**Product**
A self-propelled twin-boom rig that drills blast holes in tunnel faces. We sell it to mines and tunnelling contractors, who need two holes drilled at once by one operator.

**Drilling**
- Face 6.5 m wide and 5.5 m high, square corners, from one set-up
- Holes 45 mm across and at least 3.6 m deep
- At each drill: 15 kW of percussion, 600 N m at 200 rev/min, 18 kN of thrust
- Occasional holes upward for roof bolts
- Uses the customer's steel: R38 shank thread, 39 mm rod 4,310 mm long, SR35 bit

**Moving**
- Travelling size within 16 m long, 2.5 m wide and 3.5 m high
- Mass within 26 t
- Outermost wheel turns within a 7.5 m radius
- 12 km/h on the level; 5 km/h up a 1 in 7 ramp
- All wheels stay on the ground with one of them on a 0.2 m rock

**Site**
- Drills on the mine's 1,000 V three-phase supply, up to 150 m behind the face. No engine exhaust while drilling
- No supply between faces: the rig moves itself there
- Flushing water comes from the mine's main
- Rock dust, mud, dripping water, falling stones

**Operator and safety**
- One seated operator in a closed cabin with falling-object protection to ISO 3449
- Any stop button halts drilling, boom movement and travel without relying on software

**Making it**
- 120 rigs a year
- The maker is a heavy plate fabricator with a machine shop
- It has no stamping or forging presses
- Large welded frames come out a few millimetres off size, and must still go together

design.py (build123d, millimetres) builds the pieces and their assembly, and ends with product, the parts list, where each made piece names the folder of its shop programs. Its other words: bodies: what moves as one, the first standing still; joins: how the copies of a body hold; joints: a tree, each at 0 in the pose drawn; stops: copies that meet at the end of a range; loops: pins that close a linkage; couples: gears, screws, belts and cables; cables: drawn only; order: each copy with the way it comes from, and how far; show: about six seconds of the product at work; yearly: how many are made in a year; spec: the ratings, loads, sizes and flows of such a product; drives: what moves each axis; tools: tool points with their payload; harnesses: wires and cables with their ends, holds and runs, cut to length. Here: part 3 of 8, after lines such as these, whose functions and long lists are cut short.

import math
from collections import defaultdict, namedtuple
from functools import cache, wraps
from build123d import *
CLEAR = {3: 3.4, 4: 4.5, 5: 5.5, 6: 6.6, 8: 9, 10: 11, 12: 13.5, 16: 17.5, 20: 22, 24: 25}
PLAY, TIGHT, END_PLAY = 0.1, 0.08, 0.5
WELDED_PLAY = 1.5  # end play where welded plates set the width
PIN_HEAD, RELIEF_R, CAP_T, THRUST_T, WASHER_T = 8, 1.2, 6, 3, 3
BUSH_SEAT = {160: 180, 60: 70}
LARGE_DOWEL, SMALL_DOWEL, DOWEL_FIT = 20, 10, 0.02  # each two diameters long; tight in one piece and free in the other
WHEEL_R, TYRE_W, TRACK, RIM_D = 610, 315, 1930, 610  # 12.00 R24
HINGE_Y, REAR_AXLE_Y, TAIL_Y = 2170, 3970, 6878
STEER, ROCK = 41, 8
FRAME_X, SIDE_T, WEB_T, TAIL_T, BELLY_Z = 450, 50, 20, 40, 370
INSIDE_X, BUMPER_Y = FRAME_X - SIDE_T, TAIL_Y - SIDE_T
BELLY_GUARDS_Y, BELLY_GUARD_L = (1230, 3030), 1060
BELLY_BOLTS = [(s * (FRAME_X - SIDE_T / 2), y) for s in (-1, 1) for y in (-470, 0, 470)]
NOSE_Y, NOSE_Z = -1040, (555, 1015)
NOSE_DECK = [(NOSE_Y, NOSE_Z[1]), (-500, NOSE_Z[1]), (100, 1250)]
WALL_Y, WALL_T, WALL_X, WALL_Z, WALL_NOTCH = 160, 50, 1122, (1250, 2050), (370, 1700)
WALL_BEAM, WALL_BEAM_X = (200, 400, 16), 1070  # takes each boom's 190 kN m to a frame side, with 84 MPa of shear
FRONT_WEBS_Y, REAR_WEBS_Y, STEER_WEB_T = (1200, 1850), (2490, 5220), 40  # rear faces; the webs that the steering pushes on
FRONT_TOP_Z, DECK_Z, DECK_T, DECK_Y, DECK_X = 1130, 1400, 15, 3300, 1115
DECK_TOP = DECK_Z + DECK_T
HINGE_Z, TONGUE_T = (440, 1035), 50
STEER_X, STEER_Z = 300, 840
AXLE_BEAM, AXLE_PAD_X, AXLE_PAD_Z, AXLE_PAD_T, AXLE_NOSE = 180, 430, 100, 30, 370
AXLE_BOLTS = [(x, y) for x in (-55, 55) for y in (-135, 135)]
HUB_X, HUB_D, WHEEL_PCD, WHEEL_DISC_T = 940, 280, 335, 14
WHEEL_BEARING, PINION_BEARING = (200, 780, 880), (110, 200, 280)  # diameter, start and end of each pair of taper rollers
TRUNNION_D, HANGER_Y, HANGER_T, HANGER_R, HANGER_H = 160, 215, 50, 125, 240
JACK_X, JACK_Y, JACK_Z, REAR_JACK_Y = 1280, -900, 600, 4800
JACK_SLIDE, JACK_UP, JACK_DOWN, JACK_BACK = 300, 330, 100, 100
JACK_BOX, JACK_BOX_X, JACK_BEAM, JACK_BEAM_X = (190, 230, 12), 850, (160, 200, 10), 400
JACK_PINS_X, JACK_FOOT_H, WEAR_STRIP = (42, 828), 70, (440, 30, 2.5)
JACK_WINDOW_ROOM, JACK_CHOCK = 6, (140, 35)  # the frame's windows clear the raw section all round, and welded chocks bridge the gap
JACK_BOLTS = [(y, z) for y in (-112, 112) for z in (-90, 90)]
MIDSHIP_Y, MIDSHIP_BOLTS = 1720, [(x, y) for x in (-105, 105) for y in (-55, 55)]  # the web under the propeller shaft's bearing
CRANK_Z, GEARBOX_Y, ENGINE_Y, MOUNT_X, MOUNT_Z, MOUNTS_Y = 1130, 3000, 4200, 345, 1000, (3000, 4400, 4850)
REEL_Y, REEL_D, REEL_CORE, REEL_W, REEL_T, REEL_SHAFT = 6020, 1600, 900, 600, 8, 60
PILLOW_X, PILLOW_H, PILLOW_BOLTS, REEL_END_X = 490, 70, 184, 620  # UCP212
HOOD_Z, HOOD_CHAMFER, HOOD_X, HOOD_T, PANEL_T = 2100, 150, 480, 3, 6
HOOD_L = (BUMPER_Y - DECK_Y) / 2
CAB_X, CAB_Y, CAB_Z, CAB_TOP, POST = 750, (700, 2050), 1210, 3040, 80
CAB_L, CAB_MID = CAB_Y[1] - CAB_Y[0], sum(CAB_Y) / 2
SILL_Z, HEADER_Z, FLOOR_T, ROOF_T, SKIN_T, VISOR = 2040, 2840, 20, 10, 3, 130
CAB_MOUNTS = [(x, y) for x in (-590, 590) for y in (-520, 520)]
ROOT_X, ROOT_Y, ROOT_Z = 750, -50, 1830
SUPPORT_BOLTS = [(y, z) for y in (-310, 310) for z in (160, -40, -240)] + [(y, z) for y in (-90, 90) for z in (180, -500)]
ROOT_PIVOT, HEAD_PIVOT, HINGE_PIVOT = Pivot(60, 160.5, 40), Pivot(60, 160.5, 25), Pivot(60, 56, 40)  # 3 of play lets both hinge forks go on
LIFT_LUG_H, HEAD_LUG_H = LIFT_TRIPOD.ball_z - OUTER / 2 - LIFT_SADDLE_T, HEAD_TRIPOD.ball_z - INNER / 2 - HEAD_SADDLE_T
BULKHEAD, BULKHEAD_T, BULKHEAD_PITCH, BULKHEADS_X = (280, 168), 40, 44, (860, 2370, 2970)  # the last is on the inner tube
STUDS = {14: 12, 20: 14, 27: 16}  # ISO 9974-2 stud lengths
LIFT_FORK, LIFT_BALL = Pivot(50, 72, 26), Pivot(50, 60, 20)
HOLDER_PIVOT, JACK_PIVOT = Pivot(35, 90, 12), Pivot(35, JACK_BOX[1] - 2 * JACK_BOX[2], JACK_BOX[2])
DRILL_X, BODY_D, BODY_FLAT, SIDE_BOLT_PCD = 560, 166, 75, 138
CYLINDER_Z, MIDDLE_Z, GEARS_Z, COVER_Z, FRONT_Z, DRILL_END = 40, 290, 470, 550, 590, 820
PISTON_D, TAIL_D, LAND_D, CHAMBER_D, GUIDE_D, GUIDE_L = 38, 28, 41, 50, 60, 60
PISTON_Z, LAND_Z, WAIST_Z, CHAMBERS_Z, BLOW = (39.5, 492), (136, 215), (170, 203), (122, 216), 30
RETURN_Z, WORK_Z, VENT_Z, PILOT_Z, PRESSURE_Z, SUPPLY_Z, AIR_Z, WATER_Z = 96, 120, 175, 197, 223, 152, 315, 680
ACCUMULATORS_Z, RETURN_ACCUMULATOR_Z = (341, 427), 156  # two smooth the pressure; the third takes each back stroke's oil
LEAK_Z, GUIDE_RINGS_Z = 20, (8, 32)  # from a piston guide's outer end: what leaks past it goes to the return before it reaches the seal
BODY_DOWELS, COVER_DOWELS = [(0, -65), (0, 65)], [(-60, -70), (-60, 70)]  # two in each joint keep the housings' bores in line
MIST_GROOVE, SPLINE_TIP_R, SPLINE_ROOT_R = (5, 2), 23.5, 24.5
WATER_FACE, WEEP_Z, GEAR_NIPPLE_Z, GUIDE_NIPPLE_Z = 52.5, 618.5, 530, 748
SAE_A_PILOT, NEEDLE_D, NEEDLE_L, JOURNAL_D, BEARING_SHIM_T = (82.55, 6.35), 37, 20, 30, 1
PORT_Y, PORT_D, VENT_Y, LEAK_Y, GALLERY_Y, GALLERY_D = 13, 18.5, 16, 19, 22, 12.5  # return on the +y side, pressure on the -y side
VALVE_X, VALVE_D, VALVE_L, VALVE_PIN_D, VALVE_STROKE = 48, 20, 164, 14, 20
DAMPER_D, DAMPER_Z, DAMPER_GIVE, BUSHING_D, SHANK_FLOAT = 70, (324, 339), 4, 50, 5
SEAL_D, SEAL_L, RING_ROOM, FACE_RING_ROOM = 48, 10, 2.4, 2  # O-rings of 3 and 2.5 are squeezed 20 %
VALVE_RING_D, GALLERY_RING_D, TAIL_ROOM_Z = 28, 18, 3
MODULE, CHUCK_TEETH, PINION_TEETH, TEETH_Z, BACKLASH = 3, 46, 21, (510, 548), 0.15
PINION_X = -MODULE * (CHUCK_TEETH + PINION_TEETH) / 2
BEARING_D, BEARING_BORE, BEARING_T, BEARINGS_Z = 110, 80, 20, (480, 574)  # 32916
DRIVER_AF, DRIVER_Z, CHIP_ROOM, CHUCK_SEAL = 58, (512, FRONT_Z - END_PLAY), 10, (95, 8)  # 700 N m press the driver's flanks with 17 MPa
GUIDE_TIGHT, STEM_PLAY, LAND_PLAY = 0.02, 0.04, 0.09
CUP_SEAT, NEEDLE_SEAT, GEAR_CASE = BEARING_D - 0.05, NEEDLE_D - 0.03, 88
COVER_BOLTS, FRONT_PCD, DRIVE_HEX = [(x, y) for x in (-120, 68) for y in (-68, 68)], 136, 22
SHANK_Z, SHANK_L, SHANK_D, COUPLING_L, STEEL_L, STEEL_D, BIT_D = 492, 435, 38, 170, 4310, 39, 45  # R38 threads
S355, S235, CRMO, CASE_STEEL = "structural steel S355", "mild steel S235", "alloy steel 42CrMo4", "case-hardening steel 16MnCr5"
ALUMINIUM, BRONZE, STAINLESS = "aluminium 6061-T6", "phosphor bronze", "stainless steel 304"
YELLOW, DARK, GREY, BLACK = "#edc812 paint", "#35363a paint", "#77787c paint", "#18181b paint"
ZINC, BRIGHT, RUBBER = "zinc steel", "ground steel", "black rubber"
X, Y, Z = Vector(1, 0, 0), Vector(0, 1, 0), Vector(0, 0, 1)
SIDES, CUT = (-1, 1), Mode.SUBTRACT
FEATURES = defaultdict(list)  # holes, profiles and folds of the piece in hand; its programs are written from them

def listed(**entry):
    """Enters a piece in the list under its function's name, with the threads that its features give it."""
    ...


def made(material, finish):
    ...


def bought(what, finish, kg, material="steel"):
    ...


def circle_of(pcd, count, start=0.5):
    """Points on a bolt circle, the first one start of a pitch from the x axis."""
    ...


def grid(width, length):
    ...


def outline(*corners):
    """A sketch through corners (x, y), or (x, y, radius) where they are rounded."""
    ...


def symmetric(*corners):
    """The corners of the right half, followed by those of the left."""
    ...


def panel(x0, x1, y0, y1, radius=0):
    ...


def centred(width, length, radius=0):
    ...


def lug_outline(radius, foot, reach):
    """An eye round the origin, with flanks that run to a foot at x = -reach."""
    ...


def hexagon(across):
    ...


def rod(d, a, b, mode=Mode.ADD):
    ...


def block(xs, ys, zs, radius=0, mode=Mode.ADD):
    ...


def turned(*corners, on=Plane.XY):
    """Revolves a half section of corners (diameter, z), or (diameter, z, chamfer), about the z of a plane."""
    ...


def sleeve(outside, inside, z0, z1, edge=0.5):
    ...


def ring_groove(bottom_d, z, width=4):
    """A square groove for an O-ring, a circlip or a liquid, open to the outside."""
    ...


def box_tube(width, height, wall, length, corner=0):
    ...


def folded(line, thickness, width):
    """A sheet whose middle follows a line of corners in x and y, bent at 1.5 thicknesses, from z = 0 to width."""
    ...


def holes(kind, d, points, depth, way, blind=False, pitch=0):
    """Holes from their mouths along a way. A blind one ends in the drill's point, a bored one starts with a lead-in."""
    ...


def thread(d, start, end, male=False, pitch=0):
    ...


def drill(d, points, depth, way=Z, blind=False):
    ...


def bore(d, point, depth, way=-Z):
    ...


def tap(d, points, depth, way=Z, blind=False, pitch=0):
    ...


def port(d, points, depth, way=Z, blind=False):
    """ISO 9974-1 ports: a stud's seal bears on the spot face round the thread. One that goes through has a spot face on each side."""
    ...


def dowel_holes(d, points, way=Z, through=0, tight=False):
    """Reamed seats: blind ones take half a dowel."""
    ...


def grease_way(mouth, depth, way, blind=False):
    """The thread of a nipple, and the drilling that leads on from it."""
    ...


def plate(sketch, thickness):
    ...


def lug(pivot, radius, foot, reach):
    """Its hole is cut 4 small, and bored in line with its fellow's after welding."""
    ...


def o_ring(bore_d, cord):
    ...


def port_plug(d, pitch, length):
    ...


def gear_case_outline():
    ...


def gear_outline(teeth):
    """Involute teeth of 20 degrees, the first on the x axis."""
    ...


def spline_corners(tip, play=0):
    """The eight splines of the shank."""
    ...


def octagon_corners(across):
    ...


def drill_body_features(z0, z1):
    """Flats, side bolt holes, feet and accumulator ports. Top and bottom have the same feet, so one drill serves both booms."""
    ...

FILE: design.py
@made(CRMO, BLACK)
def make_intermediate_part():
    z0, z1 = MIDDLE_Z, GEARS_Z
    with BuildPart() as body:
        turned((PISTON_D + 1, z0), (BODY_D, z0, 2), (BODY_D, z1, 2), (DAMPER_D, z1, 1), (DAMPER_D, DAMPER_Z[1]), (GUIDE_D, DAMPER_Z[1], 1),
               (GUIDE_D, DAMPER_Z[0]), (PISTON_D + 1, DAMPER_Z[0]))
        drill(GALLERY_D, [(VALVE_X, -GALLERY_Y, z0)], ACCUMULATORS_Z[1] - z0 + 4, blind=True)
        rod(GALLERY_RING_D, (VALVE_X, -GALLERY_Y, z0), (VALVE_X, -GALLERY_Y, z0 + FACE_RING_ROOM), CUT)
        drill_body_features(z0, z1)
        drill(3.5, [(VALVE_X - 6, -PORT_Y, ACCUMULATORS_Z[0])], 11, -X)  # the damper's orifice
        for s in SIDES:  # oil mist; a plug closes the lower port
            port(14, [(0, s * BODY_FLAT, AIR_Z)], STUDS[20], -Y * s, blind=True)
            drill(6, [(0, s * BODY_FLAT, AIR_Z)], BODY_FLAT - PISTON_D / 2, -Y * s)
    return body.part


def piston_guide(stem):
    """Its outer end, at z = 0, bears on the next housing and holds the rod seal. Its bore closes by the interference when it is pressed in."""
    seat, bearing = GUIDE_D + GUIDE_TIGHT, stem + GUIDE_TIGHT
    with BuildPart() as piece:
        turned((stem + 10, 0, 0.5), (seat, 0, 0.5), (seat, GUIDE_L - PLAY, 1), (bearing, GUIDE_L - PLAY, 0.5),
               (bearing, LEAK_Z + 3), (stem + 2, LEAK_Z + 3), (stem + 2, SEAL_L + END_PLAY), (stem + 10, SEAL_L + END_PLAY))
        for z in GUIDE_RINGS_Z:
            ring_groove(GUIDE_D - 2 * RING_ROOM, z)
        ring_groove(GUIDE_D - 4, LEAK_Z, 7)
        drill(4, [(GUIDE_D / 2 - 2, 0, LEAK_Z)], (GUIDE_D - stem) / 2, -X)
    return piece.part


@made(BRONZE, "bronze")
def make_front_piston_guide():
    return piston_guide(PISTON_D)


@made(BRONZE, "bronze")
def make_rear_piston_guide():
    return piston_guide(TAIL_D)


@made(CASE_STEEL, BRIGHT)
def make_impact_piston():
    tail, stem, land, waist = TAIL_D - STEM_PLAY, PISTON_D - STEM_PLAY, LAND_D - LAND_PLAY, 36
    with BuildPart() as piston:
        turned((0, PISTON_Z[0]), (tail, PISTON_Z[0], 1), (tail, LAND_Z[0]), (land, LAND_Z[0]), (land, LAND_Z[1]), (stem, LAND_Z[1]),
               (stem, PISTON_Z[1], 1), (0, PISTON_Z[1]))
        ring_groove(waist, sum(WAIST_Z) / 2, WAIST_Z[1] - WAIST_Z[0])
    return piston.part


@made(CASE_STEEL, BRIGHT)
def make_valve_plunger():
    land, neck, tail, nose = VALVE_D - 0.04, 12, CYLINDER_Z + VALVE_STROKE, CYLINDER_Z + VALVE_L + 2.5
    with BuildPart() as plunger:  # forward, its middle land joins the rear chamber to the return; back, to the pressure
        turned((0, tail), (18, tail, 0.5), (18, RETURN_Z), (land, RETURN_Z), (land, PILOT_Z - 4), (neck, PILOT_Z - 4), (neck, nose, 0.5), (0, nose))
        for z0, z1 in ((RETURN_Z - 1, WORK_Z + 2), (WORK_Z + 18, PILOT_Z - 16)):
            ring_groove(neck, (z0 + z1) / 2, z1 - z0)
        holes("hone", VALVE_PIN_D, [(0, 0, tail)], 29, Z, blind=True)
        drill(6, [(0, 0, tail + 29)], WORK_Z + 26 - tail - 29, blind=True)
        drill(4, [(neck / 2, 0, WORK_Z + 23)], neck, -X)  # brings the pressure to the pin
    return plunger.part


@made(CASE_STEEL, BRIGHT)
def make_valve_pin():
    stem, foot = VALVE_PIN_D - 0.04, PLAY - FACE_RING_ROOM
    with BuildPart() as piece:  # its foot floats in the back head, so that it finds the plunger's bore
        turned((0, foot), (22.5, foot), (22.5, 0), (stem, 0), (stem, VALVE_STROKE + 8, 0.5), (0, VALVE_STROKE + 8))
    return piece.part


DAMPER_RINGS_Z = (DAMPER_Z[0] + DAMPER_GIVE + 5, DAMPER_Z[1] + 40)


@made(CRMO, BRIGHT)
def make_damper_piston():
    tail, step = DAMPER_Z[0] + DAMPER_GIVE, DAMPER_Z[1] + 10
    with BuildPart() as damper:
        turned((PISTON_D + 2, tail, 0.5), (GUIDE_D - PLAY, tail, 1), (GUIDE_D - PLAY, step), (DAMPER_D - PLAY, step, 1),
               (DAMPER_D - PLAY, GEARS_Z, 0.5), (PISTON_D + 2, GEARS_Z, 0.5))
        for d, z in zip((GUIDE_D, DAMPER_D), DAMPER_RINGS_Z):
            ring_groove(d - 2 * RING_ROOM, z)
    return damper.part


@made(CASE_STEEL, BRIGHT)
def make_chuck_bushing():
    with BuildPart() as bushing:  # passes the feed force from the damper to the ends of the shank's splines
        sleeve(BUSHING_D - 0.3, PISTON_D + 1, GEARS_Z, SHANK_Z)
        for z in (GEARS_Z, SHANK_Z):
            with Locations((0, 0, z)), PolarLocations(0, 2, angular_range=180):
                Box(2 * BUSHING_D, MIST_GROOVE[0], 2 * MIST_GROOVE[1], mode=CUT)
    return bushing.part


def lip_seal(d):
    with BuildPart() as seal:  # its lips stand 0.25 over size on each side
        turned((d, 0), (d + 10, 0), (d + 10.5, SEAL_L), (d + 7, SEAL_L), (d + 5, 4), (d + 3, SEAL_L), (d - 0.5, SEAL_L))
    return seal.part


@bought("rod seal 38 x 48 x 10, polyurethane", "#2f6fb5 rubber", 0.006, "polyurethane rubber")
def make_cup_seal():
    return lip_seal(PISTON_D)


@bought("rod seal 28 x 38 x 10, polyurethane", "#2f6fb5 rubber", 0.005, "polyurethane rubber")
def make_tail_seal():
    return lip_seal(TAIL_D)


@listed(bought="ORING 55x3", material="rubber NBR")
def make_guide_o_ring():
    return o_ring(55, 3)


@listed(bought="ORING 65x3", material="rubber NBR")
def make_damper_o_ring():
    return o_ring(65, 3)


@listed(bought="ORING 23x2.5", material="rubber NBR")
def make_valve_o_ring():
    return o_ring(23, 2.5)


@listed(bought="ORING 13x2.5", material="rubber NBR")
def make_gallery_o_ring():
    return o_ring(13, 2.5)


@bought("sealing plug DIN 906 M20 x 1.5", ZINC, 0.02)
def make_port_plug():
    return port_plug(20, 1.5, 10)


@bought("sealing plug DIN 906 M14 x 1.5", ZINC, 0.009)
def make_gallery_plug():
    return port_plug(14, 1.5, 10)


@bought("sealing plug DIN 906 M8 x 1", ZINC, 0.002)
def make_pilot_plug():
    return port_plug(8, 1, 8)


GEAR_ROOMS = [(0, MODULE * (CHUCK_TEETH + 2) + 6), (PINION_X, MODULE * (PINION_TEETH + 2) + 6)]  # x and diameter
GEAR_FLOOR_Z = TEETH_Z[0] - THRUST_T - 0.3
PINION_END_Z = COVER_Z - THRUST_T - 0.3


@made(CRMO, BLACK)
def make_gear_housing():
    with BuildPart() as housing:
        extrude(Plane.XY.offset(GEARS_Z) * gear_case_outline(), COVER_Z - GEARS_Z)
        for x, d in GEAR_ROOMS:
            rod(d, (x, 0, GEAR_FLOOR_Z), (x, 0, COVER_Z), CUT)
        rod(CUP_SEAT, (0, 0, BEARINGS_Z[0]), (0, 0, COVER_Z), CUT)
        rod(BUSHING_D + 2, (0, 0, GEARS_Z), (0, 0, COVER_Z), CUT)  # the face round it stops the damper
        rod(NEEDLE_SEAT, (PINION_X, 0, GEARS_Z), (PINION_X, 0, COVER_Z), CUT)
        tap(16, [(x, y, GEARS_Z) for x, y in circle_of(SIDE_BOLT_PCD, 4)], 22, blind=True)
        tap(12, [(x, y, COVER_Z) for x, y in COVER_BOLTS], 24, -Z, blind=True)
        dowel_holes(SMALL_DOWEL, [(x, y, GEARS_Z) for x, y in BODY_DOWELS], tight=True)
        dowel_holes(SMALL_DOWEL, [(x, y, COVER_Z) for x, y in COVER_DOWELS], -Z, tight=True)
        grease_way((GEAR_CASE, 0, GEAR_NIPPLE_Z), 15, -X)
    return housing.part


@made(S355, BLACK)
def make_gear_cover():
    thickness = FRONT_Z - COVER_Z
    with BuildPart() as cover:  # its inner face is on top
        extrude(gear_case_outline(), thickness)
        bore(CUP_SEAT, (0, 0, thickness), BEARINGS_Z[1] + BEARING_SHIM_T - COVER_Z)
        bore(CHUCK_SEAL[0], (0, 0, FRONT_Z - BEARINGS_Z[1] - BEARING_SHIM_T), CHUCK_SEAL[1])
        drill(66, [(0, 0)], thickness)  # the driver comes out through it
        bore(NEEDLE_SEAT, (PINION_X, 0, thickness), 28)
        drill(CLEAR[12], COVER_BOLTS, thickness)
        tap(12, circle_of(FRONT_PCD, 4), thickness)
        dowel_holes(SMALL_DOWEL, BODY_DOWELS, tight=True)
        dowel_holes(SMALL_DOWEL, [(x, y, thickness) for x, y in COVER_DOWELS], -Z)
    return cover.part


@made(STAINLESS, "stainless steel")
def make_bearing_shim():
    with BuildPart() as shim:  # lapped on fitting, until the cover preloads the chuck's bearings by 0 to 0.05
        rod(BEARING_D - 0.6, (0, 0, 0), (0, 0, BEARING_SHIM_T))
        drill(97, [(0, 0)], BEARING_SHIM_T)
    return shim.part


@bought("drawn cup needle bearing HK3020-2RS, sealed, 30 x 37 x 20", BRIGHT, 0.04, "bearing steel 100Cr6")
def make_needle_bearing():
    with BuildPart() as cup:
        sleeve(NEEDLE_D, JOURNAL_D + 0.03, 0, NEEDLE_L)
    return cup.part

@made(CASE_STEEL, BRIGHT)
def make_chuck_gear():
    z0, z1 = BEARINGS_Z[0] + END_PLAY, BEARINGS_Z[1] + BEARING_SHIM_T + CHUCK_SEAL[1] - END_PLAY
    seat, tip, rear, front = BEARING_BORE + 0.02, MODULE * (CHUCK_TEETH + 2), BEARINGS_Z[0] + BEARING_T, BEARINGS_Z[1] - BEARING_T
    with BuildPart() as gear:
        turned((BUSHING_D, z0, 0.5), (seat, z0, 1), (seat, rear), (90, rear), (90, TEETH_Z[0]), (tip, TEETH_Z[0]), (tip, TEETH_Z[1]), (90, TEETH_Z[1]),
               (90, front), (seat, front), (seat, z1, 1), (DRIVER_AF + 0.5, z1), (DRIVER_AF + 0.5, DRIVER_Z[0]), (BUSHING_D, DRIVER_Z[0]))
        extrude(Plane.XY.offset(z0) * gear_outline(CHUCK_TEETH), z1 - z0, mode=Mode.INTERSECT)
        extrude(Plane.XY.offset(DRIVER_Z[0] + CHIP_ROOM - 1) * outline(*octagon_corners(DRIVER_AF + PLAY)), z1 - z0, mode=CUT)
    return gear.part


def driver_outline():
    return outline(*[(x, y, 3) for x, y in octagon_corners(DRIVER_AF)])


@made(BRONZE, "bronze")
def make_chuck_driver():
    """The wear insert between chuck and shank. It bears on the chuck's shoulder, and is drawn out forward once the front head is off."""
    (z0, z1), neck = DRIVER_Z, DRIVER_Z[0] + CHIP_ROOM
    with BuildPart() as driver:
        turned((SHANK_D + 1, z0), (DRIVER_AF - 1, z0, 1), (DRIVER_AF - 1, neck), (64, neck), (64, z1), (SHANK_D + 1, z1))
        extrude(Plane.XY.offset(z0) * driver_outline(), z1 - z0, mode=Mode.INTERSECT)
        extrude(Plane.XY.offset(z0) * outline(*spline_corners(SPLINE_ROOT_R)), z1 - z0, mode=CUT)
    return driver.part


@bought("radial shaft seal DIN 3760 A 80 x 95 x 8, nitrile", RUBBER, 0.02, "rubber NBR")
def make_chuck_seal():
    outside, width = CHUCK_SEAL
    with BuildPart() as seal:  # keeps the oil mist in the splines and the grease in the gears
        turned((outside + 0.2, 0, 0.5), (outside + 0.2, width, 0.5), (BEARING_BORE + 2, width), (BEARING_BORE - 0.4, 3), (BEARING_BORE + 2, 1),
               (BEARING_BORE + 5, 1), (BEARING_BORE + 5, width - 2), (outside - 4, width - 2), (outside - 4, 0))
    return seal.part


PINION_Z = (485, 572)


@made(CASE_STEEL, BRIGHT)
def make_pinion():
    (z0, z1), journal, tip = PINION_Z, JOURNAL_D - 0.01, MODULE * (PINION_TEETH + 2)
    with BuildPart() as pinion:
        turned((DRIVE_HEX - 0.5, z0), (journal, z0, 1), (journal, TEETH_Z[0] - THRUST_T), (48, TEETH_Z[0] - THRUST_T), (48, TEETH_Z[0]), (tip, TEETH_Z[0]),
               (tip, PINION_END_Z), (48, PINION_END_Z), (48, PINION_END_Z + THRUST_T), (journal, PINION_END_Z + THRUST_T), (journal, z1, 1), (DRIVE_HEX - 0.5, z1))
        extrude(Plane.XY.offset(z0) * gear_outline(PINION_TEETH), z1 - z0, mode=Mode.INTERSECT)
        extrude(Plane.XY.offset(z0) * hexagon(DRIVE_HEX + 0.2), z1 - z0, mode=CUT)
    return pinion.part


DRIVE_SHAFT_Z = (-39.5, COVER_Z + 27.5)


@made(CRMO, "blackened steel")
def make_drive_shaft():
    with BuildPart() as shaft:
        extrude(hexagon(DRIVE_HEX), DRIVE_SHAFT_Z[1] - DRIVE_SHAFT_Z[0])
        FEATURES["section"] = {"type": "hex", "af": DRIVE_HEX}
    return shaft.part


SIDE_BOLT_L = 510


@listed(bought=f"ROD M16x{SIDE_BOLT_L}")
def make_side_bolt():
    with BuildPart() as stud:
        rod(16, (0, 0, 0), (0, 0, -SIDE_BOLT_L))
    return stud.part


TAPER_BEARING = "chuck bearing with tapered rollers, 80 x 110 x 20"


@bought(TAPER_BEARING, BRIGHT, 0.2, "bearing steel 100Cr6")
def make_bearing_cup():
    with BuildPart() as cup:
        turned((96, 0), (BEARING_D, 0, 1), (BEARING_D, 16), (104, 16))
    return cup.part


@bought(TAPER_BEARING, BRIGHT, 0.36, "bearing steel 100Cr6")
def make_bearing_cone():
    with BuildPart() as cone:
        turned((BEARING_BORE, 2), (96.9, 2), (103.9, 16), (91, 18), (91, BEARING_T), (BEARING_BORE, BEARING_T, 1))
    return cone.part


FLUSHING_Z, WATER_RINGS_Z = (FRONT_Z + 30, FRONT_Z + 140), (WATER_Z - 24, WATER_Z + 24)
SHANK_GUIDE_Z, WATER_SPOT_D = FLUSHING_Z[1] + THRUST_T, 32


@made(CRMO, BLACK)
def make_front_head():
    with BuildPart() as head:
        turned((DAMPER_D, FRONT_Z, 1), (BODY_D - 6, FRONT_Z), (BODY_D - 6, FRONT_Z + 25, 2), (110, FRONT_Z + 25), (110, DRILL_END - 60), (84, DRILL_END),
               (50, DRILL_END, 1), (50, SHANK_GUIDE_Z, 0.5), (DAMPER_D, SHANK_GUIDE_Z))
        drill(CLEAR[12], [(x, y, FRONT_Z) for x, y in circle_of(FRONT_PCD, 4)], 25)
        dowel_holes(SMALL_DOWEL, [(x, y, FRONT_Z) for x, y in BODY_DOWELS])
        rod(WATER_SPOT_D, (WATER_FACE, 0, WATER_Z), (WATER_FACE + 5, 0, WATER_Z), CUT)
        tap(20, [(WATER_FACE, 0, WATER_Z)], 20, -X, pitch=1.5)
        for s in SIDES:  # the spent oil mist, and water that passes the rear cup seal, leave here
            drill(5, [(0, s * 55, WEEP_Z)], 21, -Y * s)
        grease_way((55, 0, GUIDE_NIPPLE_Z), 31, -X)
    return head.part


@made(CRMO, BRIGHT)
def make_stop_ring():
    with BuildPart() as ring:
        turned((SHANK_D + 1, FRONT_Z, 0.5), (DAMPER_D - 0.2, FRONT_Z, 0.5), (DAMPER_D - 0.2, FLUSHING_Z[0] - 8), (DAMPER_D - 6, FLUSHING_Z[0] - 8),
               (DAMPER_D - 6, FLUSHING_Z[0], 0.5), (SHANK_D + 1, FLUSHING_Z[0], 0.5))
        for s in SIDES:  # to the weep holes
            drill(5, [(s * (DAMPER_D / 2 - 3), 0, FLUSHING_Z[0] - 4)], 14, -X * s)
    return ring.part


@made(STAINLESS, "stainless steel")
def make_flushing_head():
    z0, z1 = FLUSHING_Z
    with BuildPart() as head:
        turned((SEAL_D, z0, 0.5), (DAMPER_D - 0.2, z0, 1), (DAMPER_D - 0.2, z1, 1), (SEAL_D, z1, 0.5), (SEAL_D, z1 - SEAL_L), (SHANK_D + 4, z1 - SEAL_L),
               (SHANK_D + 4, z0 + SEAL_L), (SEAL_D, z0 + SEAL_L))
        ring_groove(DAMPER_D - 10, WATER_Z, 20)  # the water finds the hole however the head is turned
        for z in WATER_RINGS_Z:
            ring_groove(DAMPER_D - 2 * RING_ROOM, z)
        drill(16, [(DAMPER_D / 2 - 5, 0, WATER_Z)], 12, -X)
    return head.part


@made(BRONZE, "bronze")
def make_shank_guide():
    with BuildPart() as piece:  # its flange is shut in by the flushing head
        turned((SHANK_D + 0.3, FLUSHING_Z[1]), (DAMPER_D - 1, FLUSHING_Z[1]), (DAMPER_D - 1, SHANK_GUIDE_Z), (50 + TIGHT, SHANK_GUIDE_Z),
               (50 + TIGHT, DRILL_END, 1), (SHANK_D + 0.3, DRILL_END, 0.5))
        ring_groove(47, GUIDE_NIPPLE_Z, 7)
        drill(4, [(23.5, 0, GUIDE_NIPPLE_Z)], 6, -X)
    return piece.part


ORBITAL_MOTOR = "orbital hydraulic motor 160 cm3, SAE A flange, hollow shaft, 210 bar"


@bought(ORBITAL_MOTOR, BLACK, 9)
def make_rotation_motor():
    with BuildPart() as motor:
        turned((0, -188), (84, -188, 6), (84, 0), (32, 0), (32, -60), (50, -60), (50, -120), (0, -120))
        extrude(centred(60, 134, 25), -15)
        turned((0, 0), (SAE_A_PILOT[0], 0), (*SAE_A_PILOT, 1), (0, SAE_A_PILOT[1]))
        rod(32, (0, 0, -15), (0, 0, SAE_A_PILOT[1]), CUT)
        block((30, 52), (-36, 36), (-110, -40), 4)
        drill(CLEAR[12], [(0, s * 53) for s in SIDES], 15, -Z)
    return motor.part


@bought(ORBITAL_MOTOR, BRIGHT, 1.5)
def make_rotation_rotor():
    with BuildPart() as rotor:
        turned((0, -119.8), (49.8, -119.8), (49.8, -60.2), (31.9, -60.2), (31.9, -1), (0, -1))
        extrude(hexagon(DRIVE_HEX + 0.3), -40, mode=CUT)
    return rotor.part


@bought("diaphragm accumulator 0.16 l, nitrogen, 250 bar, M20 x 1.5", BLACK, 1.8)
def make_accumulator():
    with BuildPart() as piece:
        turned((0, -14), (20, -14), (20, 0), (44, 0), (84, 14), (84, 58, 16), (0, 58))
        extrude(hexagon(24), 68)
        thread(20, (0, 0, 0), (0, 0, -14), male=True, pitch=1.5)
    return piece.part


ROPE_THREAD = 12.7  # ISO 10208


@bought("shank adapter R38, 38 x 435", "blackened steel", 3.8)
def make_shank_adapter():
    with BuildPart() as shank:
        rod(SHANK_D, (0, 0, 0), (0, 0, SHANK_L))
        extrude(outline(*spline_corners(SPLINE_TIP_R, 2 * PLAY)), FRONT_Z - SHANK_Z - SHANK_FLOAT)
        rod(10, (0, 0, WATER_Z - SHANK_Z - 8), (0, 0, SHANK_L), CUT)
        rod(8, (0, 0, WATER_Z - SHANK_Z), (SHANK_D, 0, WATER_Z - SHANK_Z), CUT)
        thread(SHANK_D, (0, 0, SHANK_L - COUPLING_L / 2), (0, 0, SHANK_L), True, ROPE_THREAD)
    return shank.part


@bought("coupling sleeve R38, 55 x 170", "blackened steel", 1.7)
def make_coupling_sleeve():
    with BuildPart() as piece:
        turned((SHANK_D, 0), (55, 0, 4), (55, COUPLING_L, 4), (SHANK_D, COUPLING_L))
        thread(SHANK_D, (0, 0, 0), (0, 0, COUPLING_L), pitch=ROPE_THREAD)
    return piece.part


@bought("drifter rod R38 - round 39 - SR35, 4310 long", "#94643c paint", 35)
def make_drill_steel():
    with BuildPart() as steel:
        turned((10, 0), (SHANK_D, 0), (SHANK_D, 100), (STEEL_D, 104), (STEEL_D, STEEL_L - 70), (35, STEEL_L - 60), (35, STEEL_L), (10, STEEL_L))
        thread(SHANK_D, (0, 0, 100), (0, 0, 0), True, ROPE_THREAD)
        thread(35, (0, 0, STEEL_L - 60), (0, 0, STEEL_L), True, ROPE_THREAD)
    return steel.part


@bought("button bit 45 mm, SR35, carbide buttons", "#cdbfae paint", 0.8)
def make_drill_bit():
    with BuildPart() as bit:
        turned((35, -45), (42, -45), (42, 35), (BIT_D, 55), (34, 64), (8, 64), (8, 0), (35, 0))
        for x, y in circle_of(BIT_D + 3, 3, 0.25):
            rod(12, (x, y, 15), (x, y, 70), CUT)
        for x, y in circle_of(24, 6, 0):
            with Locations((x, y, 66)):
                Cone(4.5, 2, 6)
        thread(35, (0, 0, -45), (0, 0, 0), pitch=ROPE_THREAD)
    return bit.part


# ---------------------------------------------------------------- Front frame

NOSE_COVER_BOLTS = [(s * (FRAME_X - SIDE_T / 2), y) for s in SIDES for y in (-980, -580)]
VALVE_SHELF_Z, VALVE_AT, VALVE_BOLTS, SECTION_PITCH, END_SECTION = 1700, (770, 420), grid(580, 160), 44, 5
FLUSHING_AT, FLUSHING_BOLTS = (0, WALL_Y + WALL_BEAM[0] / 2, VALVE_SHELF_Z - WEB_T), grid(350, 80)  # on the middle wall beam
FLUSHING_BLOCK, FLUSHING_PORTS_Z, FLUSHING_OUTLETS = (300, 110, 90), 60, {"water": 75, "air": 120}
FUEL_TANK, FUEL_TANK_Y, FUEL_TANK_Z = 400, (760, 1510), 700  # 114 litres
FUEL_PORTS, TANK_BOSS_H = {"outlet": (-100, -1, 60), "return": (-100, 1, 60), "drain": (100, -1, 650)}, 20  # across, under or on top, from the rear end
STEPS_Y, STEPS_Z = (800, 1440), (440, 690, 940)
GUARD_Y, HOSE_WAY = 690, (FRAME_X + 170, 1020)  # the guards are notched for the hoses under the cabin
JACK_HOSES_AT, STEER_HOSES_Z, REAR_BULKHEAD = (-680, 880), 1020, (3420, 560)
ENGINE_HOSES_AT, DECK_HOSES_AT = (3750, 1150), (-590, 4500)


@made(S355, DARK)
def make_front_side():
    arch, tail = WHEEL_R + AXLE_PAD_Z + AXLE_PAD_T, FRONT_WEBS_Y[1] - WEB_T
    relief = [(WALL_Y - 15, WALL_Z[0]), (WALL_Y - 15, WALL_Z[0] - 10, 5), (WALL_Y, WALL_Z[0] - 10, 5)]  # clears the wall's sharp edge
    with BuildPart() as side:
        extrude(outline(*NOSE_DECK, *relief, (WALL_Y, 1950), (300, 1950, 40), (640, FRONT_TOP_Z, 60), (tail, FRONT_TOP_Z), (tail, BELLY_Z),
                        (420, BELLY_Z, 60), (230, arch, 50), (-230, arch, 50), (-400, 430, 60), (NOSE_Y, 430, 50)), SIDE_T)
        extrude(Pos(JACK_Y, JACK_Z) * centred(*(size + 2 * JACK_WINDOW_ROOM for size in JACK_BOX[:2]), 2 * JACK_BOX[2]), SIDE_T, mode=CUT)
        tap(10, [(y, NOSE_Z[1], SIDE_T / 2) for x, y in NOSE_COVER_BOLTS if x > 0], 26, -Y, blind=True)
        drill(100, [JACK_HOSES_AT], SIDE_T)
        belly_holes(BELLY_GUARDS_Y[0])
    return side.part


def belly_holes(middle):
    tap(16, [(middle + y, BELLY_Z, SIDE_T / 2) for x, y in BELLY_BOLTS if x > 0], 40, Y, blind=True)


@made(S355, DARK)
def make_belly_guard():
    with BuildPart() as guard:
        extrude(centred(2 * FRAME_X, BELLY_GUARD_L, 20), WEB_T)
        drill(CLEAR[16], BELLY_BOLTS, WEB_T)
        drill(60, grid(400, 600), WEB_T)  # drains
    return guard.part


@made(S355, GREY)
def make_bumper():
    return plate(panel(-FRAME_X - 20, FRAME_X + 20, *NOSE_Z, 20), WEB_T)


@made(S355, "#7d8496 paint")
def make_type_plate():
    return plate(centred(166, 108, 25), PANEL_T)


@made(S235, DARK)
def make_nose_cover():
    with BuildPart() as cover:
        folded([(y - 2 * (y > NOSE_Y), z + PANEL_T / 2) for y, z in NOSE_DECK], PANEL_T, 2 * FRAME_X)
        drill(CLEAR[10], [(y, NOSE_Z[1], FRAME_X + x) for x, y in NOSE_COVER_BOLTS], PANEL_T, Y)
    return cover.part


@made(S355, DARK)
def make_middle_web():
    with BuildPart() as web:
        extrude(panel(-INSIDE_X, INSIDE_X, BELLY_Z + 20, FRONT_TOP_Z), STEER_WEB_T)
        drill(220, [(0, WHEEL_R)], STEER_WEB_T)
        drill(90, [(s * STEER_X, STEER_HOSES_Z) for s in SIDES], STEER_WEB_T)
    return web.part


def hinge_web(window, thickness):
    with BuildPart() as web:
        extrude(panel(-FRAME_X - 20, FRAME_X + 20, BELLY_Z - 10, FRONT_TOP_Z - 5, 15), thickness)
        extrude(window, thickness, mode=CUT)
    return web.part


@made(S355, DARK)
def make_front_hinge_web():
    return hinge_web(panel(-395, 395, 505, 975, 40), WEB_T)


@made(S355, DARK)
def make_rear_hinge_web():
    return hinge_web(panel(-110, 110, WHEEL_R - 80, WHEEL_R + 120, 50), STEER_WEB_T)


HINGE_CLAMPS = [(-200, y) for y in (-200, 200)] + [(-80, y) for y in (-80, 80)]


def hinge_plate(reach, thickness, d):
    with BuildPart() as piece:
        extrude(lug_outline(90, 760, reach), thickness)
        bore(d, (0, 0, thickness), thickness)
        drill(8, HINGE_CLAMPS, thickness)  # drain holes, which also take the clamp screws for boring
    return piece.part


@made(S355, DARK)
def make_hinge_tongue():
    return hinge_plate(HINGE_Y - FRONT_WEBS_Y[1], TONGUE_T, BUSH_SEAT[HINGE_PIVOT.d])


@made(S355, DARK)
def make_hinge_fork():
    return hinge_plate(REAR_WEBS_Y[0] - STEER_WEB_T - HINGE_Y, HINGE_PIVOT.cheek, HINGE_PIVOT.d)


@made(S355, DARK)
def make_steering_lug():
    return lug(LIFT_BALL, 50, 150, LIFT_LUG_H)


@made(S355, DARK)
def make_axle_pad():
    with BuildPart() as pad:
        extrude(centred(170, 340, 15), AXLE_PAD_T)
        tap(24, AXLE_BOLTS, AXLE_PAD_T)
    return pad.part


@made(S355, DARK)
def make_boom_wall():
    (low, high), (notch_x, notch_z) = WALL_Z, WALL_NOTCH
    with BuildPart() as wall:
        extrude(outline(*symmetric((WALL_X, low, 40), (WALL_X, high, 40), (notch_x, high, 40), (notch_x - 60, notch_z, 60))), WALL_T)
        tap(24, [(s * ROOT_X + x, ROOT_Z + z) for s in SIDES for x, z in SUPPORT_BOLTS], WALL_T)
    return wall.part


def wall_beam(length):
    with BuildPart() as beam:
        box_tube(*WALL_BEAM, length)
        drill(12, [(0, -WALL_BEAM[1] / 2, length / 2)], WALL_BEAM[2], Y)  # vent and drain
    return beam.part


@made(S355, DARK)
def make_middle_wall_beam():
    with BuildPart() as beam:
        add(wall_beam(2 * INSIDE_X))
        tap(10, [(y, WALL_BEAM[1] / 2, INSIDE_X + x) for x, y in FLUSHING_BOLTS], WALL_BEAM[2], -Y)
    return beam.part


@made(S355, DARK)
def make_outer_wall_beam():
    return wall_beam(WALL_BEAM_X - FRAME_X)


@made(S355, DARK)
def make_wall_beam_end():
    width, height, wall = WALL_BEAM
    return plate(centred(width - wall, height - wall, 1.5 * wall), WEB_T)


@made(S355, DARK)
def make_valve_shelf():
    with BuildPart() as shelf:
        extrude(outline((FRAME_X, WALL_Y + 25), (FRAME_X + 25, WALL_Y), (1100, WALL_Y), (1100, 560, 40), (FRAME_X, 560, 20)), WEB_T)
        tap(10, [Vector(VALVE_AT) + Vector(p) for p in VALVE_BOLTS], WEB_T)
    return shelf.part


@made(S355, DARK)
def make_cabin_deck():
    with BuildPart() as deck:
        extrude(panel(90 - CAB_X, CAB_X - 90, CAB_Y[0], CAB_Y[1] - 50, 60), WEB_T)
        extrude(panel(-340, 340, 860, 1740, 60), WEB_T, mode=CUT)
        tap(24, [(x, CAB_MID + y) for x, y in CAB_MOUNTS], WEB_T)
    return deck.part


@made(S355, DARK)
def make_splash_guard():
    return plate(outline((FRAME_X, 420), (1110, 420, 60), (1110, FRONT_TOP_Z - 10, 60), (HOSE_WAY[0], FRONT_TOP_Z - 10), (*HOSE_WAY, 20),
                         (FRAME_X, HOSE_WAY[1])), PANEL_T)


@made(S355, DARK)
def make_step_cheek():
    return plate(outline((FRAME_X, 400), (1115, 400, 20), (1115, 500, 20), (880, 1000, 20), (FRAME_X, 1000)), PANEL_T)


@made(S355, YELLOW)
def make_step_tread():
    with BuildPart() as tread:
        extrude(centred(220, STEPS_Y[1] - STEPS_Y[0] - PANEL_T), PANEL_T)
        drill(40, [(x, y) for x in (-55, 55) for y in range(-240, 241, 80)], PANEL_T)
    return tread.part


@made(S235, DARK)
def make_fuel_tank():
    with BuildPart() as tank:
        box_tube(FUEL_TANK, FUEL_TANK, PANEL_T, FUEL_TANK_Y[1] - FUEL_TANK_Y[0])
        drill(50, [(120, FUEL_TANK / 2, 150)], PANEL_T, -Y)
        tap(5, [(120 + x, FUEL_TANK / 2, 150 + z) for x, z in circle_of(72, 2, 0)], PANEL_T, -Y)
        for x, up, z in FUEL_PORTS.values():
            drill(28, [(x, up * FUEL_TANK / 2, z)], PANEL_T, -Y * up)
    return tank.part


@made(S235, DARK)
def make_fuel_tank_end():
    return plate(centred(FUEL_TANK - 4, FUEL_TANK - 4, 10), PANEL_T)


@made(S235, DARK)
def make_tank_boss():
    with BuildPart() as boss:  # welded over a hole in a tank
        rod(45, (0, 0, 0), (0, 0, TANK_BOSS_H))
        port(27, [(0, 0, TANK_BOSS_H)], TANK_BOSS_H, -Z)
        FEATURES["section"] = {"type": "round", "d": 45}
    return boss.part


@bought("sealing plug DIN 906 M27 x 2", ZINC, 0.045)
def make_drain_plug():
    return port_plug(27, 2, 14)


@bought("filler breather with strainer, 72 mm bolt circle", ZINC, 0.3)
def make_filler_cap():
    with BuildPart() as cap:
        turned((0, -90), (48, -90), (48, 0), (84, 0), (84, 4), (50, 4), (50, 25), (60, 25), (60, 60, 6), (0, 60))
        drill(CLEAR[5], circle_of(72, 2, 0), 4)
    return cap.part


# ---------------------------------------------------------------- Jacks

JACK_CYLINDER = f"jack cylinder 110/70 x {JACK_UP + JACK_DOWN} with side flange and load-holding valve, 180 bar"
JACK_BARREL_Z = (420, 1000)


@made(S355, DARK)
def make_jack_box():
    with BuildPart() as box:
        box_tube(*JACK_BOX, 2 * JACK_BOX_X)
        for s in SIDES:
            drill(JACK_PIVOT.d + 0.5, [(0, s * JACK_BOX[1] / 2, JACK_BOX_X + x * JACK_PINS_X[0]) for x in SIDES], JACK_BOX[2], -Y * s)
        drill(48, [(JACK_BOX[0] / 2, 0, JACK_BOX_X + s * JACK_PINS_X[0]) for s in SIDES], JACK_BOX[2], -X)  # for the hoses
    return box.part


@made(S355, DARK)
def make_jack_box_chock():
    """Lies on the frame's side and is pushed against the box as that is. The welds of four pass a jack's 320 kN with 50 MPa."""
    return plate(panel(0, JACK_CHOCK[1], -JACK_CHOCK[0] / 2, JACK_CHOCK[0] / 2, 4), WEB_T)


@made(S355, DARK)
def make_jack_beam():
    with BuildPart() as beam:
        box_tube(*JACK_BEAM, JACK_X - JACK_BACK - WEB_T - JACK_BEAM_X)
        for s in SIDES:
            drill(JACK_PIVOT.d + 0.5, [(0, s * JACK_BEAM[1] / 2, JACK_PINS_X[1] - JACK_BEAM_X)], JACK_BEAM[2], -Y * s)
    return beam.part


@made(STAINLESS, "steel")
def make_jack_wear_strip():
    """Cut from 1.5 to 4 mm sheet, to leave 0.5 a side in the box as measured."""
    return plate(centred(*WEAR_STRIP[:2], 5), WEAR_STRIP[2])


@made("steel C45", BRIGHT)
def make_jack_beam_pin():
    with BuildPart() as piece:  # the box round the beam keeps it in
        turned((0, 0), (JACK_PIVOT.d - PLAY, 0, 1), (JACK_PIVOT.d - PLAY, JACK_BEAM[1] + 2 * WEAR_STRIP[2], 1), (0, JACK_BEAM[1] + 2 * WEAR_STRIP[2]))
    return piece.part


@made(S355, DARK)
def make_jack_plate():
    with BuildPart() as piece:
        extrude(centred(280, 250, 20), WEB_T)
        tap(20, JACK_BOLTS, WEB_T)
    return piece.part


@bought(JACK_CYLINDER, BLACK, 52)
def make_jack_barrel():
    (low, high), stroke = JACK_BARREL_Z, JACK_UP + JACK_DOWN
    with BuildPart() as barrel:
        extrude(Plane.YZ.offset(-JACK_BACK) * panel(-140, 140, JACK_Z - 125, JACK_Z + 125, 20), WEB_T)
        block((WEB_T - JACK_BACK, -60), (-45, 45), (JACK_Z - 110, JACK_Z + 110))
        turned((70 + PLAY, low), (164, low, 4), (164, low + 30), (150, low + 34), (150, high, 6), (0, high), (0, low + 120 + stroke),
               (110, low + 120 + stroke), (110, low + 70), (70 + PLAY, low + 70))
        drill(CLEAR[20], [(-JACK_BACK, y, JACK_Z + z) for y, z in JACK_BOLTS], WEB_T, X)
    return barrel.part


@bought(JACK_CYLINDER, "chrome", 19)
def make_jack_rod():
    piston = JACK_BARREL_Z[0] + 70 + JACK_DOWN
    with BuildPart() as piece:
        turned((0, JACK_FOOT_H - 15), (70, JACK_FOOT_H - 15, 2), (70, piston), (110 - PLAY, piston), (110 - PLAY, piston + 50), (0, piston + 50))
        tap(16, [(0, 0, JACK_FOOT_H - 15)], 32, blind=True)
    return piece.part


@made(S355, DARK)
def make_jack_foot():
    with BuildPart() as foot:
        turned((30, 0), (210, 0, 3), (210, 18), (100, 45), (100, JACK_FOOT_H, 3), (70.5, JACK_FOOT_H, 1), (70.5, JACK_FOOT_H - 15),
               (CLEAR[16], JACK_FOOT_H - 15), (CLEAR[16], 20), (30, 20))
    return foot.part


# ---------------------------------------------------------------- Axles, wheels and driveline

FRONT_AXLE = "rigid planetary drive axle 20:1 with wet spring-applied brakes, pad mounted"
REAR_AXLE = "rigid planetary drive axle 20:1 with wet spring-applied brakes, trunnion mounted"
POWER_UNIT = "power unit: 120 kW four-cylinder turbo diesel motor with torque converter, steering pump and long-drop powershift gearbox"
WHEEL = "wheel 8.5 x 24 with mining tyre 12.00 R24"
JOINTED_SHAFT = "propeller shaft with a 45 degree constant-velocity joint, three universal joints and two sliding splines, 150 mm flanges"
SHAFT_FLANGE, SHAFT_BOLTS, SHAFT_FLANGE_T = 150, circle_of(130, 8), 14  # ISO 7646
OUTPUT_Y, AXLE_RATIO = 200, 20


def axle_housing():
    """Bowl, beam, brake housings and pinion nose, still without the bores of half shafts and pinion."""
    turned((0, -170), (230, -170), (350, -70), (350, 70), (230, 170), (0, 170), on=Plane.YZ)
    extrude(Plane.YZ * centred(AXLE_BEAM, AXLE_BEAM, 25), 620, both=True)
    for s in SIDES:
        turned((0, 580), (220, 580), (330, 640), (330, HUB_X - 31, 10), (0, HUB_X - 31), on=Plane((0, 0, 0), z_dir=X * s))
    rod(150, (0, 0, 0), (0, AXLE_NOSE - 50, 0))


def axle_bores():
    rod(60 + PLAY, (-HUB_X, 0, 0), (HUB_X, 0, 0), CUT)
    rod(80 + PLAY, (0, -50, 0), (0, AXLE_NOSE, 0), CUT)
    for way, (d, start, stop) in ((-X, WHEEL_BEARING), (X, WHEEL_BEARING), (Y, PINION_BEARING)):
        rod(d + PLAY, way * (start - PLAY), way * (stop + PLAY), CUT)


def bearing_pack(d, start, stop):
    rod(d, Z * start, Z * stop)


def hub():
    with BuildPart() as piece:
        turned((0, 41), (60, 41), (60, HUB_X - 30), (385, HUB_X - 30), (385, HUB_X), (HUB_D, HUB_X), (HUB_D, HUB_X + 140, 15), (90, HUB_X + 140),
               (90, HUB_X + 150, 3), (0, HUB_X + 150))
        bearing_pack(*WHEEL_BEARING)
        tap(20, [(x, y, HUB_X) for x, y in circle_of(WHEEL_PCD, 10)], 30, -Z)
    return piece.part


def axle_pinion():
    with BuildPart() as piece:
        turned((0, -45), (80, -45), (80, AXLE_NOSE - 20), (SHAFT_FLANGE, AXLE_NOSE - 20), (SHAFT_FLANGE, AXLE_NOSE), (0, AXLE_NOSE))
        bearing_pack(*PINION_BEARING)
        tap(12, [(x, y, AXLE_NOSE) for x, y in SHAFT_BOLTS], 20, -Z)
    return piece.part


@bought(FRONT_AXLE, DARK, 470)
def make_front_axle():
    with BuildPart() as axle:
        axle_housing()
        for s in SIDES:
            block((s * AXLE_PAD_X - 85, s * AXLE_PAD_X + 85), (-170, 170), (AXLE_PAD_Z - 30, AXLE_PAD_Z), 15)
            drill(26, [(s * AXLE_PAD_X + x, y, AXLE_PAD_Z) for x, y in AXLE_BOLTS], 30, -Z)
        axle_bores()
    return axle.part


@bought(FRONT_AXLE, DARK, 105)
def make_front_hub():
    return hub()


@bought(FRONT_AXLE, BRIGHT, 18)
def make_front_axle_pinion():
    return axle_pinion()


@bought(REAR_AXLE, DARK, 470)
def make_rear_axle():
    shoulder = HANGER_Y - HANGER_T / 2 - THRUST_T - WELDED_PLAY / 2
    with BuildPart() as axle:
        axle_housing()
        rod(200, (0, -shoulder, 0), (0, shoulder, 0))
        rod(TRUNNION_D - 0.2, (0, -HANGER_Y - 30, 0), (0, HANGER_Y + 30, 0))
        axle_bores()
    return axle.part


@bought(REAR_AXLE, DARK, 105)
def make_rear_hub():
    return hub()


@bought(REAR_AXLE, BRIGHT, 18)
def make_rear_axle_pinion():
    return axle_pinion()


@bought(WHEEL, YELLOW, 62)
def make_rim():
    middle, half = TRACK / 2 - HUB_X, 108
    with BuildPart() as rim:
        turned((HUB_D + 1, 0), (RIM_D - 20, 0), (RIM_D - 20, middle - half - 12), (RIM_D + 80, middle - half - 12, 4), (RIM_D + 80, middle - half),
               (RIM_D, middle - half), (RIM_D, middle + half), (RIM_D + 80, middle + half), (RIM_D + 80, middle + half + 12, 4),
               (RIM_D - 20, middle + half + 12, 8), (RIM_D - 20, WHEEL_DISC_T, 20), (HUB_D + 1, WHEEL_DISC_T))
        drill(CLEAR[20], circle_of(WHEEL_PCD, 10), WHEEL_DISC_T)
    return rim.part


@bought(WHEEL, RUBBER, 135, "rubber NR")
def make_tyre():
    lugs, half = 18, TYRE_W / 2
    wall = [(RIM_D / 2, 108), (RIM_D / 2 + 42, 108), (RIM_D / 2 + 100, half, 60), (WHEEL_R, half, 40)]
    with BuildPart() as tyre:
        revolve(Plane.XZ * outline(*wall, *[(c[0], -c[1], *c[2:]) for c in reversed(wall)]), Axis.Z)
        with Locations(*[Rot(0, 0, 360 * (k + 0.5 + s / 4) / lugs) * Pos(WHEEL_R, 0, s * 110) * Rot(20, 0, 0) for k in range(lugs) for s in SIDES]):
            Box(76, 60, 190, mode=CUT)
    return tyre.part


def shaft_flange(z):
    drill(CLEAR[12], [(x, y, z) for x, y in SHAFT_BOLTS], SHAFT_FLANGE_T)


SHAFT_FOOT = [(0, 0), (SHAFT_FLANGE, 0), (SHAFT_FLANGE, SHAFT_FLANGE_T), (80, SHAFT_FLANGE_T)]
CROSS_Z, YOKE_D = 85, 104


def universal_joint(z):
    """Two yokes and their cross, in place of a length of the shaft."""
    rod(YOKE_D, (0, 0, z - 60), (0, 0, z + 60))
    with Locations(Pos(0, 0, z)):
        Box(56, 56, 76, mode=CUT)
        with Locations(Rot(0, 0, 45), Rot(0, 0, -45)):
            Box(2 * YOKE_D, 22, 76, mode=CUT)
        with Locations(Pos(0, 0, 30), Pos(0, 0, -30) * Rot(0, 0, 90)):
            Box(2 * YOKE_D, 60, 16, mode=CUT)
    rod(30, (-50, 0, z), (50, 0, z))
    rod(28, (0, -50, z), (0, 50, z))


def sliding_spline(z):
    rod(94, (0, 0, z - 40), (0, 0, z + 40))


@bought(JOINTED_SHAFT, BLACK, 42)
def make_front_shaft():
    length = HINGE_Y - AXLE_NOSE
    with BuildPart() as shaft:
        turned(*SHAFT_FOOT, (80, length - 200), (60, length - 160), (60, length), (0, length))
        universal_joint(CROSS_Z)
        sliding_spline(CROSS_Z + 115)
        universal_joint(MIDSHIP_Y - AXLE_NOSE - 200)
        with Locations((0, 0, length)):
            Sphere(58)
        shaft_flange(0)
    return shaft.part


@bought(JOINTED_SHAFT, BLACK, 18)
def make_middle_shaft():
    length = GEARBOX_Y - OUTPUT_Y - HINGE_Y
    with BuildPart() as shaft:  # its joint lies on the steering axis
        turned(*SHAFT_FOOT, (80, length - 130), (140, length - 80), (140, length + 12), (0, length + 12))
        universal_joint(CROSS_Z)
        sliding_spline(CROSS_Z + 115)
        with Locations((0, 0, length)):
            Sphere(58.3, mode=CUT)
        shaft_flange(0)
    return shaft.part


@bought("short propeller shaft with two universal joints and sliding spline, 150 mm flanges", BLACK, 18)
def make_rear_shaft():
    length = REAR_AXLE_Y - AXLE_NOSE - GEARBOX_Y - OUTPUT_Y
    with BuildPart() as shaft:
        turned(*SHAFT_FOOT, *[(d, length - z) for d, z in reversed(SHAFT_FOOT)])
        universal_joint(CROSS_Z)
        sliding_spline(length / 2)
        universal_joint(length - CROSS_Z)
        shaft_flange(0)
        shaft_flange(length - SHAFT_FLANGE_T)
    return shaft.part


@bought("split roller bearing in a split flange housing, shaft 80, sealed; one of its halves", BLACK, 4, "cast iron")
def make_midship_bearing():
    with BuildPart() as half:
        extrude(centred(250, 160, 25), 20)
        rod(140, (0, 0, 0), (0, 0, 70))
        rod(80 + PLAY, (0, 0, 0), (0, 0, 70), CUT)
        drill(CLEAR[16], MIDSHIP_BOLTS, 20)
        block((-130, 0), (-90, 90), (0, 70), mode=CUT)
    return half.part


@made(S355, DARK)
def make_bearing_web():
    with BuildPart() as web:
        extrude(panel(-INSIDE_X, INSIDE_X, BELLY_Z + 60, WHEEL_R + 120), WEB_T)
        drill(SHAFT_FLANGE + 6, [(0, WHEEL_R)], WEB_T)
        tap(16, [(x, WHEEL_R + z) for x, z in MIDSHIP_BOLTS], WEB_T)
    return web.part


MOUNT_H = 60


def mount_feet(y):
    block((-MOUNT_X - 50, MOUNT_X + 50), (y - 50, y + 50), (MOUNT_Z + MOUNT_H, MOUNT_Z + MOUNT_H + 20), 15)
    drill(CLEAR[16], [(s * MOUNT_X, y, MOUNT_Z + MOUNT_H) for s in SIDES], 20)


@bought(POWER_UNIT, GREY, 430, "cast iron")
def make_gearbox():
    with BuildPart() as box:
        extrude(Plane.XZ.offset(-GEARBOX_Y) * outline(*symmetric((130, WHEEL_R - 140, 90), (220, CRANK_Z + 200, 120))), 150, both=True)
        turned((0, GEARBOX_Y), (340, GEARBOX_Y), (340, ENGINE_Y - 300), (380, ENGINE_Y - 220), (380, ENGINE_Y - 15), (450, ENGINE_Y - 15),
               (450, ENGINE_Y), (0, ENGINE_Y), on=Plane((0, 0, CRANK_Z), z_dir=Y))
        block((-110, 110), (GEARBOX_Y + 250, GEARBOX_Y + 600), (CRANK_Z, CRANK_Z + 250), 15)
        mount_feet(MOUNTS_Y[0])
        rod(80 + PLAY, (0, GEARBOX_Y - OUTPUT_Y, WHEEL_R), (0, GEARBOX_Y + OUTPUT_Y, WHEEL_R), CUT)
    return box.part


@bought(POWER_UNIT, BRIGHT, 19)
def make_gearbox_output():
    end = [(80, OUTPUT_Y - 20), (SHAFT_FLANGE, OUTPUT_Y - 20), (SHAFT_FLANGE, OUTPUT_Y), (0, OUTPUT_Y)]
    with BuildPart() as shaft:
        turned(*[(d, -z) for d, z in reversed(end)], *end)
        for s in SIDES:
            tap(12, [(x, y, s * OUTPUT_Y) for x, y in SHAFT_BOLTS], 20, -Z * s)
    return shaft.part

@bought(POWER_UNIT, GREY, 560, "cast iron")
def make_diesel_engine():
    front, back = ENGINE_Y + 100, ENGINE_Y + 760
    with BuildPart() as engine:
        rod(450, (0, ENGINE_Y, CRANK_Z), (0, front + 10, CRANK_Z))
        extrude(Plane.XZ.offset(-back) * outline(*symmetric((130, 800, 30), (200, 1040, 20), (200, 1260, 20), (140, 1340, 20), (140, 1620), (110, 1720, 30))),
                back - front)
        for x, d in ((250, 220), (-250, 200)):  # air cleaner and catalyst
            rod(d, (x, front + 40, 1790), (x, back - 80, 1790))
            rod(90, (x, front + 300, 1790), (x * 0.4, front + 300, 1500))
        rod(150, (250, back - 200, 1290), (250, back, 1290))
        rod(120, (0, back - 10, 1400), (0, back + 60, 1400))
        with Locations(*[Pos(0, back + 42, 1400) * Rot(0, 60 * k, 0) * Pos(155, 0, 0) * Rot(20, 0, 0) for k in range(6)]):
            Box(230, 5, 70)
        for y in MOUNTS_Y[1:]:
            mount_feet(y)
    return engine.part


RADIATOR_BOLTS = [(x, z) for x in (-360, 360) for z in (1050, 1330)]


@bought("radiator with charge air cooler and shroud, 120 kW engine", BLACK, 65, "aluminium")
def make_radiator():
    face = REAR_WEBS_Y[1] - WEB_T
    with BuildPart() as radiator:
        block((-325, 325), (face - 150, face), (1000, 1850), 10)
        block((-385, 385), (face - 10, face), (1010, 1370))
        for r, mode in ((284, Mode.ADD), (281, CUT)):  # fan shroud
            extrude(Plane.XZ.offset(150 - face) * outline(*symmetric((r, 1120), (r, 1400 + r, r - 5))), 65, mode=mode)
        with Locations(*[(0, face, z) for z in range(1120, 1781, 60)]):
            Box(560, 30, 36, mode=CUT)
        drill(CLEAR[12], [(x, face, z) for x, z in RADIATOR_BOLTS], 10, -Y)
    return radiator.part


@bought("rubber buffer mount 100 x 60 M16, stud and tapped hole", RUBBER, 0.9, "steel and rubber")
def make_rubber_mount():
    with BuildPart() as mount:
        turned((0, -18), (16, -18), (16, 0), (100, 0), (100, 5), (88, MOUNT_H / 2), (100, MOUNT_H - 5), (100, MOUNT_H), (0, MOUNT_H))
        thread(16, (0, 0, 0), (0, 0, -18), male=True)
        tap(16, [(0, 0, MOUNT_H)], 24, -Z, blind=True)
    return mount.part


# ---------------------------------------------------------------- Rear frame

PILLOW_HOLES = [(PILLOW_X, REEL_Y + s * PILLOW_BOLTS / 2) for s in SIDES]
SILL_BOLTS = [(DECK_X - 36, DECK_Y + k * HOOD_L + y) for k in (0, 1) for y in (60, HOOD_L - 60)]
Seat = namedtuple("Seat", "x y bolts foot")  # where a unit stands on a deck, its bolt pattern, the thickness of its feet
OIL_TANK, COOLER = Seat(-750, 3900, grid(400, 960), 10), Seat(-800, 4730, grid(200, 300), 10)
COMPRESSOR, BOOSTER = Seat(-800, 5480, grid(380, 560), 10), Seat(-800, 6540, grid(260, 300), 10)
REEL_DRIVE, SLIP_RING = Seat(-REEL_END_X - 60, REEL_Y, grid(70, 220), 10), Seat(REEL_END_X + 60, REEL_Y, grid(70, 220), 10)
REEL_HOSES_AT, BULKHEAD_ROWS, SUCTION_AT, SUCTION_D = (-850, 5860), (95, 50), (520, 3150), 90
FAIRLEAD, FAIRLEAD_Z, FAIRLEAD_BOLTS, BOOSTER_PORT_Z = (680, 270, 130), 990, grid(840, 420), DECK_TOP + 75
THROAT, FLARE_R, FAIRLEAD_T = (500, 100, 48), 200, 60  # the flare has six cable diameters of radius
RELAY_BOX = Seat(750, 5065, grid(250, 50), 10)
CABINET, CHARGER, BATTERY = Seat(840, 4100, grid(240, 1000), SKIN_T), Seat(820, 5330, grid(340, 340), 10), Seat(800, 6500, grid(400, 560), 10)


def seat_holes(seat):
    return [(seat.x + x, seat.y + y) for x, y in seat.bolts]


def seat_foot(seat):
    x, y = seat.bolts[-1]
    block((-x - 20, x + 20), (-y - 20, y + 20), (0, seat.foot), 10)
    drill(CLEAR[12], seat.bolts, seat.foot)


@made(S355, DARK)
def make_rear_side():
    front, back, rock = REAR_WEBS_Y[0], REAR_WEBS_Y[1] - WEB_T, math.radians(ROCK)
    arch = WHEEL_R + AXLE_BEAM / 2 / math.cos(rock) + FRAME_X * math.tan(rock)  # the axle's stop
    with BuildPart() as side:
        extrude(outline((front, BELLY_Z), (front, 1110), (2680, DECK_Z, 60), (back, DECK_Z), (back, 450), (REAR_AXLE_Y + 330, BELLY_Z, 60),
                        (REAR_AXLE_Y + 140, arch, 40), (REAR_AXLE_Y - 140, arch, 40), (REAR_AXLE_Y - 330, BELLY_Z, 60)), SIDE_T)
        tap(20, [(REAR_JACK_Y + y, JACK_Z + z) for y, z in JACK_BOLTS], SIDE_T)
        drill(100, [ENGINE_HOSES_AT], SIDE_T)
        belly_holes(BELLY_GUARDS_Y[1])
    return side.part


@made(S355, DARK)
def make_rear_bulkhead():
    with BuildPart() as bulkhead:  # three long lines pass through its slot
        extrude(outline(*symmetric((120, 0), (120, 130, 20))), BULKHEAD_T)
        port(27, [(BULKHEAD_PITCH * k, y) for y in BULKHEAD_ROWS for k in range(-2, 3) if k < 0 or y < BULKHEAD_ROWS[0]], BULKHEAD_T)
        extrude(Pos(BULKHEAD_PITCH, BULKHEAD_ROWS[0]) * centred(3 * BULKHEAD_PITCH - 2, 49, 20), BULKHEAD_T, mode=CUT)
    return bulkhead.part
